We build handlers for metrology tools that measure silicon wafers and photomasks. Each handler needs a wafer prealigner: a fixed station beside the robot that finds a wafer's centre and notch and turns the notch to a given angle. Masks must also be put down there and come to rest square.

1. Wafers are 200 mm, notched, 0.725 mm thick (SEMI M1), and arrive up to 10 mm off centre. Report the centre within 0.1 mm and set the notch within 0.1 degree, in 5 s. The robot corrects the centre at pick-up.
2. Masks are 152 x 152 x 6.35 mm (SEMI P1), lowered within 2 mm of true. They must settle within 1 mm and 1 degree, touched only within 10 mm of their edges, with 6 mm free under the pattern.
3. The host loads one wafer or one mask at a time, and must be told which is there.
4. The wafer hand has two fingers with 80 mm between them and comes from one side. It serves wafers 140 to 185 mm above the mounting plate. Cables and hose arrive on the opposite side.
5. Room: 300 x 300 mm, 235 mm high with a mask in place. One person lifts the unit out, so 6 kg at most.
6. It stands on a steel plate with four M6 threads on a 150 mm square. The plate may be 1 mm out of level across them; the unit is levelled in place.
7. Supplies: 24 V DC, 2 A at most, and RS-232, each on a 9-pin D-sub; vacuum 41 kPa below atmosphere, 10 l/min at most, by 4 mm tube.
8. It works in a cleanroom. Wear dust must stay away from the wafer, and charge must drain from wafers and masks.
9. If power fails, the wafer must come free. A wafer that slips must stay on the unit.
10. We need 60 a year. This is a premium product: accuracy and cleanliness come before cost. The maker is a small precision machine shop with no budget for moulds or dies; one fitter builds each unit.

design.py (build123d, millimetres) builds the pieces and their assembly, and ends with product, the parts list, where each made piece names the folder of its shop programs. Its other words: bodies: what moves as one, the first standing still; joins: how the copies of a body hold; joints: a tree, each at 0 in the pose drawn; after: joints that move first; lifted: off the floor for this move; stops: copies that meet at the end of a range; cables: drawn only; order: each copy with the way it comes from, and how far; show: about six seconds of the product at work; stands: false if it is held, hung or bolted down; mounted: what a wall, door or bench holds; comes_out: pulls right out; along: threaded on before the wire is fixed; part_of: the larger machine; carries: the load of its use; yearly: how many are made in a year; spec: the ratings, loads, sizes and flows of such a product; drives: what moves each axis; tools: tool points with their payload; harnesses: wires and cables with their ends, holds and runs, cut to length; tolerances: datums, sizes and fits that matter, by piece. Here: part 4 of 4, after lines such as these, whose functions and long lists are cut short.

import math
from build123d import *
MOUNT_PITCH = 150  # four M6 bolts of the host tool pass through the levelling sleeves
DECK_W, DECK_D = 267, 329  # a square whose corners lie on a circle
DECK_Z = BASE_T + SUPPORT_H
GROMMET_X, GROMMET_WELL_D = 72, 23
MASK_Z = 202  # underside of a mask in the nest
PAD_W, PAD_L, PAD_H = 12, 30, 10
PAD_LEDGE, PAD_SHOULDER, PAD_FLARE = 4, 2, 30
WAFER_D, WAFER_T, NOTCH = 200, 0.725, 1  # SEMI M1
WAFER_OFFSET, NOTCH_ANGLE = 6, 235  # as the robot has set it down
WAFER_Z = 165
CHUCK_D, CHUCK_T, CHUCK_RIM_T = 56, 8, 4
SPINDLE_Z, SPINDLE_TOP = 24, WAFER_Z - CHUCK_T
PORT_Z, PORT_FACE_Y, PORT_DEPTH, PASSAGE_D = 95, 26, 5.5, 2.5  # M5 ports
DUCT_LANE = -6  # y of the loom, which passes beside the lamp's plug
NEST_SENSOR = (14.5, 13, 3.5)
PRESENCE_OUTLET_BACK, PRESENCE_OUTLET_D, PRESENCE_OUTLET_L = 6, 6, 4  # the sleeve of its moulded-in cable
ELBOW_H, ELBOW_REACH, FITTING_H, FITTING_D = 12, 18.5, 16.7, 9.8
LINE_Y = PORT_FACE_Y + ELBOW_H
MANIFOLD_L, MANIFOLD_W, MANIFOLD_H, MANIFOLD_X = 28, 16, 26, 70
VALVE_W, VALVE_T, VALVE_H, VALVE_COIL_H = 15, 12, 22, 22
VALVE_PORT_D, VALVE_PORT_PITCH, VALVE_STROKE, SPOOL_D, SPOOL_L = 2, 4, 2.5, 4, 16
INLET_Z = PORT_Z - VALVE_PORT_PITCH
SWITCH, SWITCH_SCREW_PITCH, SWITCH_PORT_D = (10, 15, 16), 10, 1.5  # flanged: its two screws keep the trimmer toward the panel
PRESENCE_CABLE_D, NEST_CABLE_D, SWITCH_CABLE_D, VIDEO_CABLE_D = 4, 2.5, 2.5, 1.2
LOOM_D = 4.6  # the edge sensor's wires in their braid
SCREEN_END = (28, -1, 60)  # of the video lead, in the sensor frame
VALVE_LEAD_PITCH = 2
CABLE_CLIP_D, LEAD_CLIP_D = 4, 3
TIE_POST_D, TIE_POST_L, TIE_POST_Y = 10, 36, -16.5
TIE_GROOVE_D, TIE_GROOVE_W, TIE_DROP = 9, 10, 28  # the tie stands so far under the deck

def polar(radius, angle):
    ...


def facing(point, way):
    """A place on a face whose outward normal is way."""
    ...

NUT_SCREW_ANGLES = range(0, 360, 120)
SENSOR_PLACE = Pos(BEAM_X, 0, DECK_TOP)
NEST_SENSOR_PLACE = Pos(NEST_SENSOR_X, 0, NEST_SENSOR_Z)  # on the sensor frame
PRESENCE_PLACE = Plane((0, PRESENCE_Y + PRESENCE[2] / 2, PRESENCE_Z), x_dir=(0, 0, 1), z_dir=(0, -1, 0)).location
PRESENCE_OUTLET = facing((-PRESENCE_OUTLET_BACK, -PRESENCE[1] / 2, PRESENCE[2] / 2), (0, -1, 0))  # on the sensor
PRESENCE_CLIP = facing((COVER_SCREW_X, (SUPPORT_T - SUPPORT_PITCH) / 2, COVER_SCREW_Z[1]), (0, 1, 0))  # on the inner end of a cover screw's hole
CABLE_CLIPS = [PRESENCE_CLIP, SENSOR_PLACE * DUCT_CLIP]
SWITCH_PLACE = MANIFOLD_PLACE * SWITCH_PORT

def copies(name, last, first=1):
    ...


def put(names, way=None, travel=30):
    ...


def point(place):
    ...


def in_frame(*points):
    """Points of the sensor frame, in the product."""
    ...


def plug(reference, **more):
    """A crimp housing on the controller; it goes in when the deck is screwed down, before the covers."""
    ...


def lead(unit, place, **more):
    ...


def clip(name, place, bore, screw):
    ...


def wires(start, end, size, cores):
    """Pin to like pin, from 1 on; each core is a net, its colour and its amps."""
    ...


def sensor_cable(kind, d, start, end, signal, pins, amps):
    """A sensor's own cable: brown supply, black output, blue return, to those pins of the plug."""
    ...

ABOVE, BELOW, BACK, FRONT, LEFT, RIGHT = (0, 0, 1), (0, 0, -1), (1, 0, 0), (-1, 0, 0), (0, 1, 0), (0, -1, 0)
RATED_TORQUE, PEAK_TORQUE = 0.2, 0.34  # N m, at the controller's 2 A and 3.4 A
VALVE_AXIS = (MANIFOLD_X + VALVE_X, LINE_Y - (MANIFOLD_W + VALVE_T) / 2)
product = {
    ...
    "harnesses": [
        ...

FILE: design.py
        {"name": "Edge sensor", "after": "Clip screw-2",
         "ends": {"line": {"board": "Sensor board-1", "ref": "J1"}, "lamp": {"board": "Lamp board-1", "ref": "J1"},
                  "screen": {"by": "strip", "at": point(SENSOR_PLACE * Pos(SCREEN_END)), "along": BELOW},
                  "nest": lead("Nest sensor-1", SENSOR_PLACE * NEST_SENSOR_PLACE * facing((NEST_SENSOR[0] / 2, 0, NEST_SENSOR[2] / 2), BACK)),
                  "J6": plug("J6"), "J7": plug("J7"), "J11": plug("J11")},
         "holds": {"clip": clip("Cable clip-2", CABLE_CLIPS[1], CABLE_CLIP_D, "Clip screw-2"),
                   "tie": {"tie": "Tie post-1", "at": (GROMMET_X, TIE_POST_Y + (TIE_POST_D + LOOM_D) / 2, DECK_Z - TIE_DROP), "along": BELOW, "after": "Frame screw-4"}},
         "runs": [["line", 14, "screen"], {"via": ["screen", 26, "clip"], "cover": "twisted"},
                  ["nest", 95, *in_frame((-20, 0, 72.5), (5, -7.5, 72.5), (19, -7.5, 72.5), (28, -7.5, 62)), "clip"],
                  {"via": ["clip", 119, *in_frame((27, DUCT_LANE, 15), (15, DUCT_LANE, 3), (-17, -5, 3), (-28, -5, -8), (-28, -9, -22)), "tie"], "cover": "braid"},
                  {"via": ["lamp", 56, *in_frame((-19, 1.5, 4), (-26, 4, -8), (-27, 1, -22)), "tie"], "cover": "twisted"},
                  {"via": ["tie", 70, (62, -18, 52), "J6"], "cover": "twisted"}, {"via": ["tie", 66, (70, 10, 54), "J7"], "cover": "twisted"},
                  ["tie", 85, (58, -2, 62), (47, 18, 54), "J11"]],
         "wires": [*wires("J6", "line", "AWG28 PTFE", [("+5V_OUT>+5V", "red", 0.03), ("GND", "black", 0.03), ("CLOCK", "yellow", 0.001), ("READ", "green", 0.001)]),
                   ["VIDEO", "screen.1", "line.5", "AWG30 PTFE white", 0.003], ["GND", "screen.2", "line.6", "AWG28 PTFE grey", 0.003],  # the lead's own core, and its sleeved screen
                   *wires("J7", "lamp", "AWG28 PTFE", [("+5V_OUT>+5V", "red", 0.02), ("LAMP", "white", 0.02)])],
         "cables": [{"kind": "1x0.05 screened cable", "d": VIDEO_CABLE_D, "from": "J6", "to": "screen",
                     "cores": [["VIDEO", "5", "1", "white", 0.003], ["GND", "6", "2", "screen", 0.003]]},
                    sensor_cable("3x0.1 cable", NEST_CABLE_D, "nest", "J11", "NEST", (1, 4, 3), 0.02)]},
        {"name": "Valve", "after": "Valve screw-2",
         "ends": {"coil": lead("Valve body-1", facing((*VALVE_AXIS, PORT_Z - VALVE_H / 2 - VALVE_COIL_H), BELOW), row=BACK, pitch=VALVE_LEAD_PITCH), "J8": plug("J8")},
         "runs": [{"via": ["coil", 46, (61, 27, 46), "J8"], "cover": "twisted"}],
         "wires": wires("coil", "J8", "AWG24", [("FIELD", "red", 0.063), ("VALVE", "black", 0.063)])},
        {"name": "Vacuum switch", "after": "Switch screw-2",
         "ends": {"switch": lead("Vacuum switch-1", SWITCH_PLACE * Pos(0, 0, SWITCH[2])), "J9": plug("J9")},
         "runs": [["switch", 49, (60, 46, 46), "J9"]],
         "cables": [sensor_cable("3x0.1 cable", SWITCH_CABLE_D, "switch", "J9", "VACUUM", (1, 2, 3), 0.02)]},
        {"name": "Presence sensor", "after": "Presence screw-2",
         "ends": {"sensor": lead("Presence sensor-1", PRESENCE_PLACE * PRESENCE_OUTLET * Pos(0, 0, PRESENCE_OUTLET_L)), "J10": plug("J10", after="Clip screw-1")},
         "holds": {"clip": clip("Cable clip-1", PRESENCE_CLIP, CABLE_CLIP_D, "Clip screw-1")},
         "runs": [["sensor", 35, "clip", 75, "J10"]],
         "cables": [sensor_cable("3x0.2 cable", PRESENCE_CABLE_D, "sensor", "J10", "PRESENCE", (1, 4, 3), 0.035)]},
    ],
    # The screws that turn with the spindle take a low-outgassing thread locker.
    # Each unit is wired on the bench. The edge sensor's three plugs go through the grommet one by one as it is set on the deck.
    "order": [
        {"group": "gland", "steps": [put("Seal gland-1"), put("Upper gland seal-1", BELOW, 40), put("Lower gland seal-1", BELOW)]},
        {"group": "shaft", "steps": [put("Spindle-1"), put("Earthing pin-1", BELOW), put(["Upper bearing inner ring-1", "Upper bearing outer ring-1"], BELOW, 125)]},
        {"group": "rotor", "steps": [put("Rotor hub-1"), put("Motor rotor-1", BELOW)]},
        {"group": "stator", "steps": [put("Motor housing-1"), put(["Motor stack-1", "Motor windings-1", "Motor leads-1"], ABOVE, 45)]},
        {"group": "spindle unit", "steps": [
            put("Spindle housing-1"), put("Elbow fitting-1", LEFT), put("Breather-1", FRONT), put("@gland", ABOVE, 65), put("@shaft", ABOVE, 125),
            put("Bearing cap-1", ABOVE), put(copies("Bearing cap screw", 4), ABOVE),
            put("Wave washer-1", BELOW, 70), put(["Lower bearing inner ring-1", "Lower bearing outer ring-1"], BELOW, 70),
            put("Key-1", LEFT, 45), put("@rotor", BELOW, 60), put("Lock nut-1", BELOW, 40),
            *[put(f"Lock nut screw-{k}", (*polar(1, -angle), 0), 45) for k, angle in enumerate(NUT_SCREW_ANGLES, 1)],
            put("@stator", BELOW, 60), put(copies("Motor screw", 4), BELOW, 65),
            put(["Encoder case-1", "Encoder hub-1"], BELOW), put(copies("Encoder screw", 2), BELOW), put("Set screw-1", LEFT, 45),
            put(copies("Lead clip", 2), BELOW), put(copies("Clip screw", 4, 3), BELOW)]},
        {"group": "valve block", "steps": [
            put("Manifold-1"), put("Straight fitting-1", BACK), put("Straight fitting-2", FRONT), put("Vacuum switch-1", BELOW), put(copies("Switch screw", 2), BELOW),
            put("Vent filter-1", LEFT), put(["Valve body-1", "Valve spool-1"], RIGHT), put(copies("Valve screw", 2), RIGHT)]},
        {"group": "lamp", "steps": [put("Lamp board-1"), put("LED-1", ABOVE)]},
        {"group": "collimator", "steps": [put("Lens barrel-1"), put("Lens-1", ABOVE), put("@lamp", BELOW), put(copies("Optics board screw", 2), BELOW)]},
        {"group": "receiver", "steps": [put("Sensor board-1"), put("Line sensor-1", BELOW)]},
        {"group": "edge sensor", "steps": [
            put("Sensor frame-1"), put("Dust glass-1", BELOW, 50), put("@collimator", BELOW, 50), put("Set screw-2", RIGHT),
            put("Filter glass-1", ABOVE), put("@receiver", ABOVE), put(copies("Optics board screw", 6, 3), ABOVE),
            put("Nest sensor-1", ABOVE), put(copies("Nest sensor screw", 2), ABOVE), put("Cable clip-2", BACK), put("Clip screw-2", BACK),
            put("Sensor cover-1", BACK, 70), put(copies("Sensor cover screw", 2), ABOVE), put(copies("Sensor cover screw", 4, 3), BACK)]},
        *[{"group": f"nest corner {k}", "steps": [
            put(f"Nest bracket-{k}"), put([f"Pad dowel-{k}", f"Pad dowel-{k + 4}"], ABOVE), put(pad, ABOVE), put(f"Pad screw-{k}", ABOVE)]}
          for k, pad in enumerate(("Right mask pad-2", "Left mask pad-2", "Left mask pad-1", "Right mask pad-1"), 1)],
        {"group": "deck unit", "steps": [
            put("Deck-1"), put(copies("Bracket dowel", 8) + copies("Frame dowel", 2), ABOVE), put("Sensor gasket-1", BELOW), put("Grommet-1", ABOVE),
            put("Tie post-1", BELOW), put("Tie post screw-1", ABOVE),
            put("@spindle unit", BELOW, 55), put(copies("Housing screw", 4), ABOVE, 60), put("Breather-2", FRONT, 120),
            put("Vacuum tube-1", BACK, 140), put("@valve block", BACK, 100), put(copies("Manifold screw", 2), ABOVE, 60),
            put("@edge sensor", ABOVE, 45), put(copies("Frame screw", 4), ABOVE, 90),
            put(copies("Fence", 3), ABOVE, 90), put(copies("End fence", 2), ABOVE, 90), put(copies("Corner fence", 4), ABOVE, 90),
            put(copies("Fence screw", 21), BELOW),
            put(copies("Catch pin", 4), ABOVE, 90), *[put(f"@nest corner {k}", ABOVE, 95) for k in range(1, 5)], put(copies("Post screw", 8), BELOW)]},
        {"group": "earthing", "steps": [put("Earthing spring-1"), put("Earthing contact-1", ABOVE), put("Dust cup-1", ABOVE)]},
        {"group": "controller", "steps": [put("Controller board-1"), put(["Power connector-1", "Signal connector-1"], ABOVE)]},
        put("Base plate-1"), put(copies("Levelling sleeve", 4), ABOVE), put(copies("Base dowel", 4), ABOVE), put(copies("Standoff", 4), ABOVE),
        put("@controller", ABOVE), put(copies("Controller washer", 4), ABOVE), put(copies("Controller screw", 4), ABOVE),
        put("@earthing", ABOVE), put(copies("Earthing screw", 2), ABOVE),
        put(copies("Side support", 2), ABOVE), put(copies("Base screw", 4), BELOW), put(copies("Support dowel", 2), ABOVE),
        put(["Presence sensor-1", "Presence sensor lens-1"], ABOVE), put(copies("Presence screw", 2), LEFT),
        put("Cable clip-1", LEFT), put("Clip screw-1", LEFT),
        put("@deck unit", ABOVE, 100), put(copies("Deck screw", 4), ABOVE, 110),
        put("Front cover-1", FRONT, 100), put("Connector panel-1", BACK, 100),
        put(copies("Cover screw", 4), RIGHT), put(copies("Cover screw", 8, 5), LEFT), put(copies("Jack post", 4), BACK),
        put("Chuck seal-1", ABOVE, 60), put("Chuck-1", ABOVE, 60), put(copies("Chuck screw", 3), ABOVE, 60),
        {"put": ["Wafer-1"], "path": [(0, 0, 5), (-240, 0, 0)]},
    ],
    # Grip, light the edge, scan one turn, bring the notch under the beam, then turn it toward the robot and release
    "show": [
        {"move": {"valve": VALVE_STROKE}, "seconds": 0.4},
        {"light": True, "seconds": 0.4},
        {"move": {"theta": 360}, "seconds": 2.4, "steady": True},
        {"move": {"theta": 720 - NOTCH_ANGLE}, "seconds": 1.2},
        {"move": {"theta": 540 - NOTCH_ANGLE}, "seconds": 1.2},
        {"move": {"valve": 0}, "seconds": 0.4},
    ],
    # Scan: 800 readings in a turn of 1 s. The beam lights radii 86 to 114, at 0.014 a pixel; a wafer 12.5 off centre clears frame and nest by 4.
    # Angle: 0.018 degrees a count; a second, fine pass reads the notch. The scale's run-out adds up to 0.1, which the controller's calibration takes out.
    # Drive: the sealed bearings and the contact drag 0.055 N m, and the ramp to 60 rpm in 0.1 s takes 0.02.
    # Grip: the gap seal draws 4.4 l/min (8.5 at worst); of the supply's 41 kPa, 38 (31) on 1500 mm2 of well and grooves hold the wafer with 57 N (46).
    #   That air comes in by the two breathers, which leave 0.6 kPa (1.4) across the bearings' seals.
    # Nest: a mask lies within 0.4 of the axis each way (0.6 and 0.5 degrees if it is the smallest), with 7.5 or more free under all but its corners.
    #   The host loads a wafer or a mask, one at a time; each station has its own sensor.
    "spec": {
        "size": [DECK_W, DECK_W, MASK_Z - PAD_LEDGE + PAD_H],
        "grams": 4800,
        "volts": 24, "watts": 36, "wafer": WAFER_D, "rpm": 60, "range_c": [18, 30],
        "vacuum": ["Chuck-1", "Spindle-1", "Seal gland-1", "Spindle housing-1", "Manifold-1"], "mbar": 600,
        "loads": [{"joint": "theta", "newton_metres": PEAK_TORQUE}],
        "mates": [
            ["Base plate-1", f"holes {MOUNT_PITCH}"],
            ["Right mask pad-1", "mask nest 152", (0, 0, MASK_Z), ABOVE],  # four corner pads and no floor, which leaves the pellicle free
            ["Chuck-1", "wafer chuck 200", (0, 0, WAFER_Z), ABOVE],  # holds only the middle, so that the robot's hand and the beam pass
            ["Wafer-1", "wafer 200"],
            ["Power connector-1", "D-sub 9 plug"],
            ["Signal connector-1", "D-sub 9 socket"],
            ["Straight fitting-1", "push-in 4"],
        ],
        "flows": [{"of": "air", "bar": -0.41, "in": (0, 0, SPINDLE_TOP + CHUCK_T / 2), "out": (MANIFOLD_X + MANIFOLD_L / 2 + FITTING_H - 2, LINE_Y, INLET_Z),
                   "open": {"valve": VALVE_STROKE}, "shut": {"valve": 0}, "bore": 1.2}],
    },
}
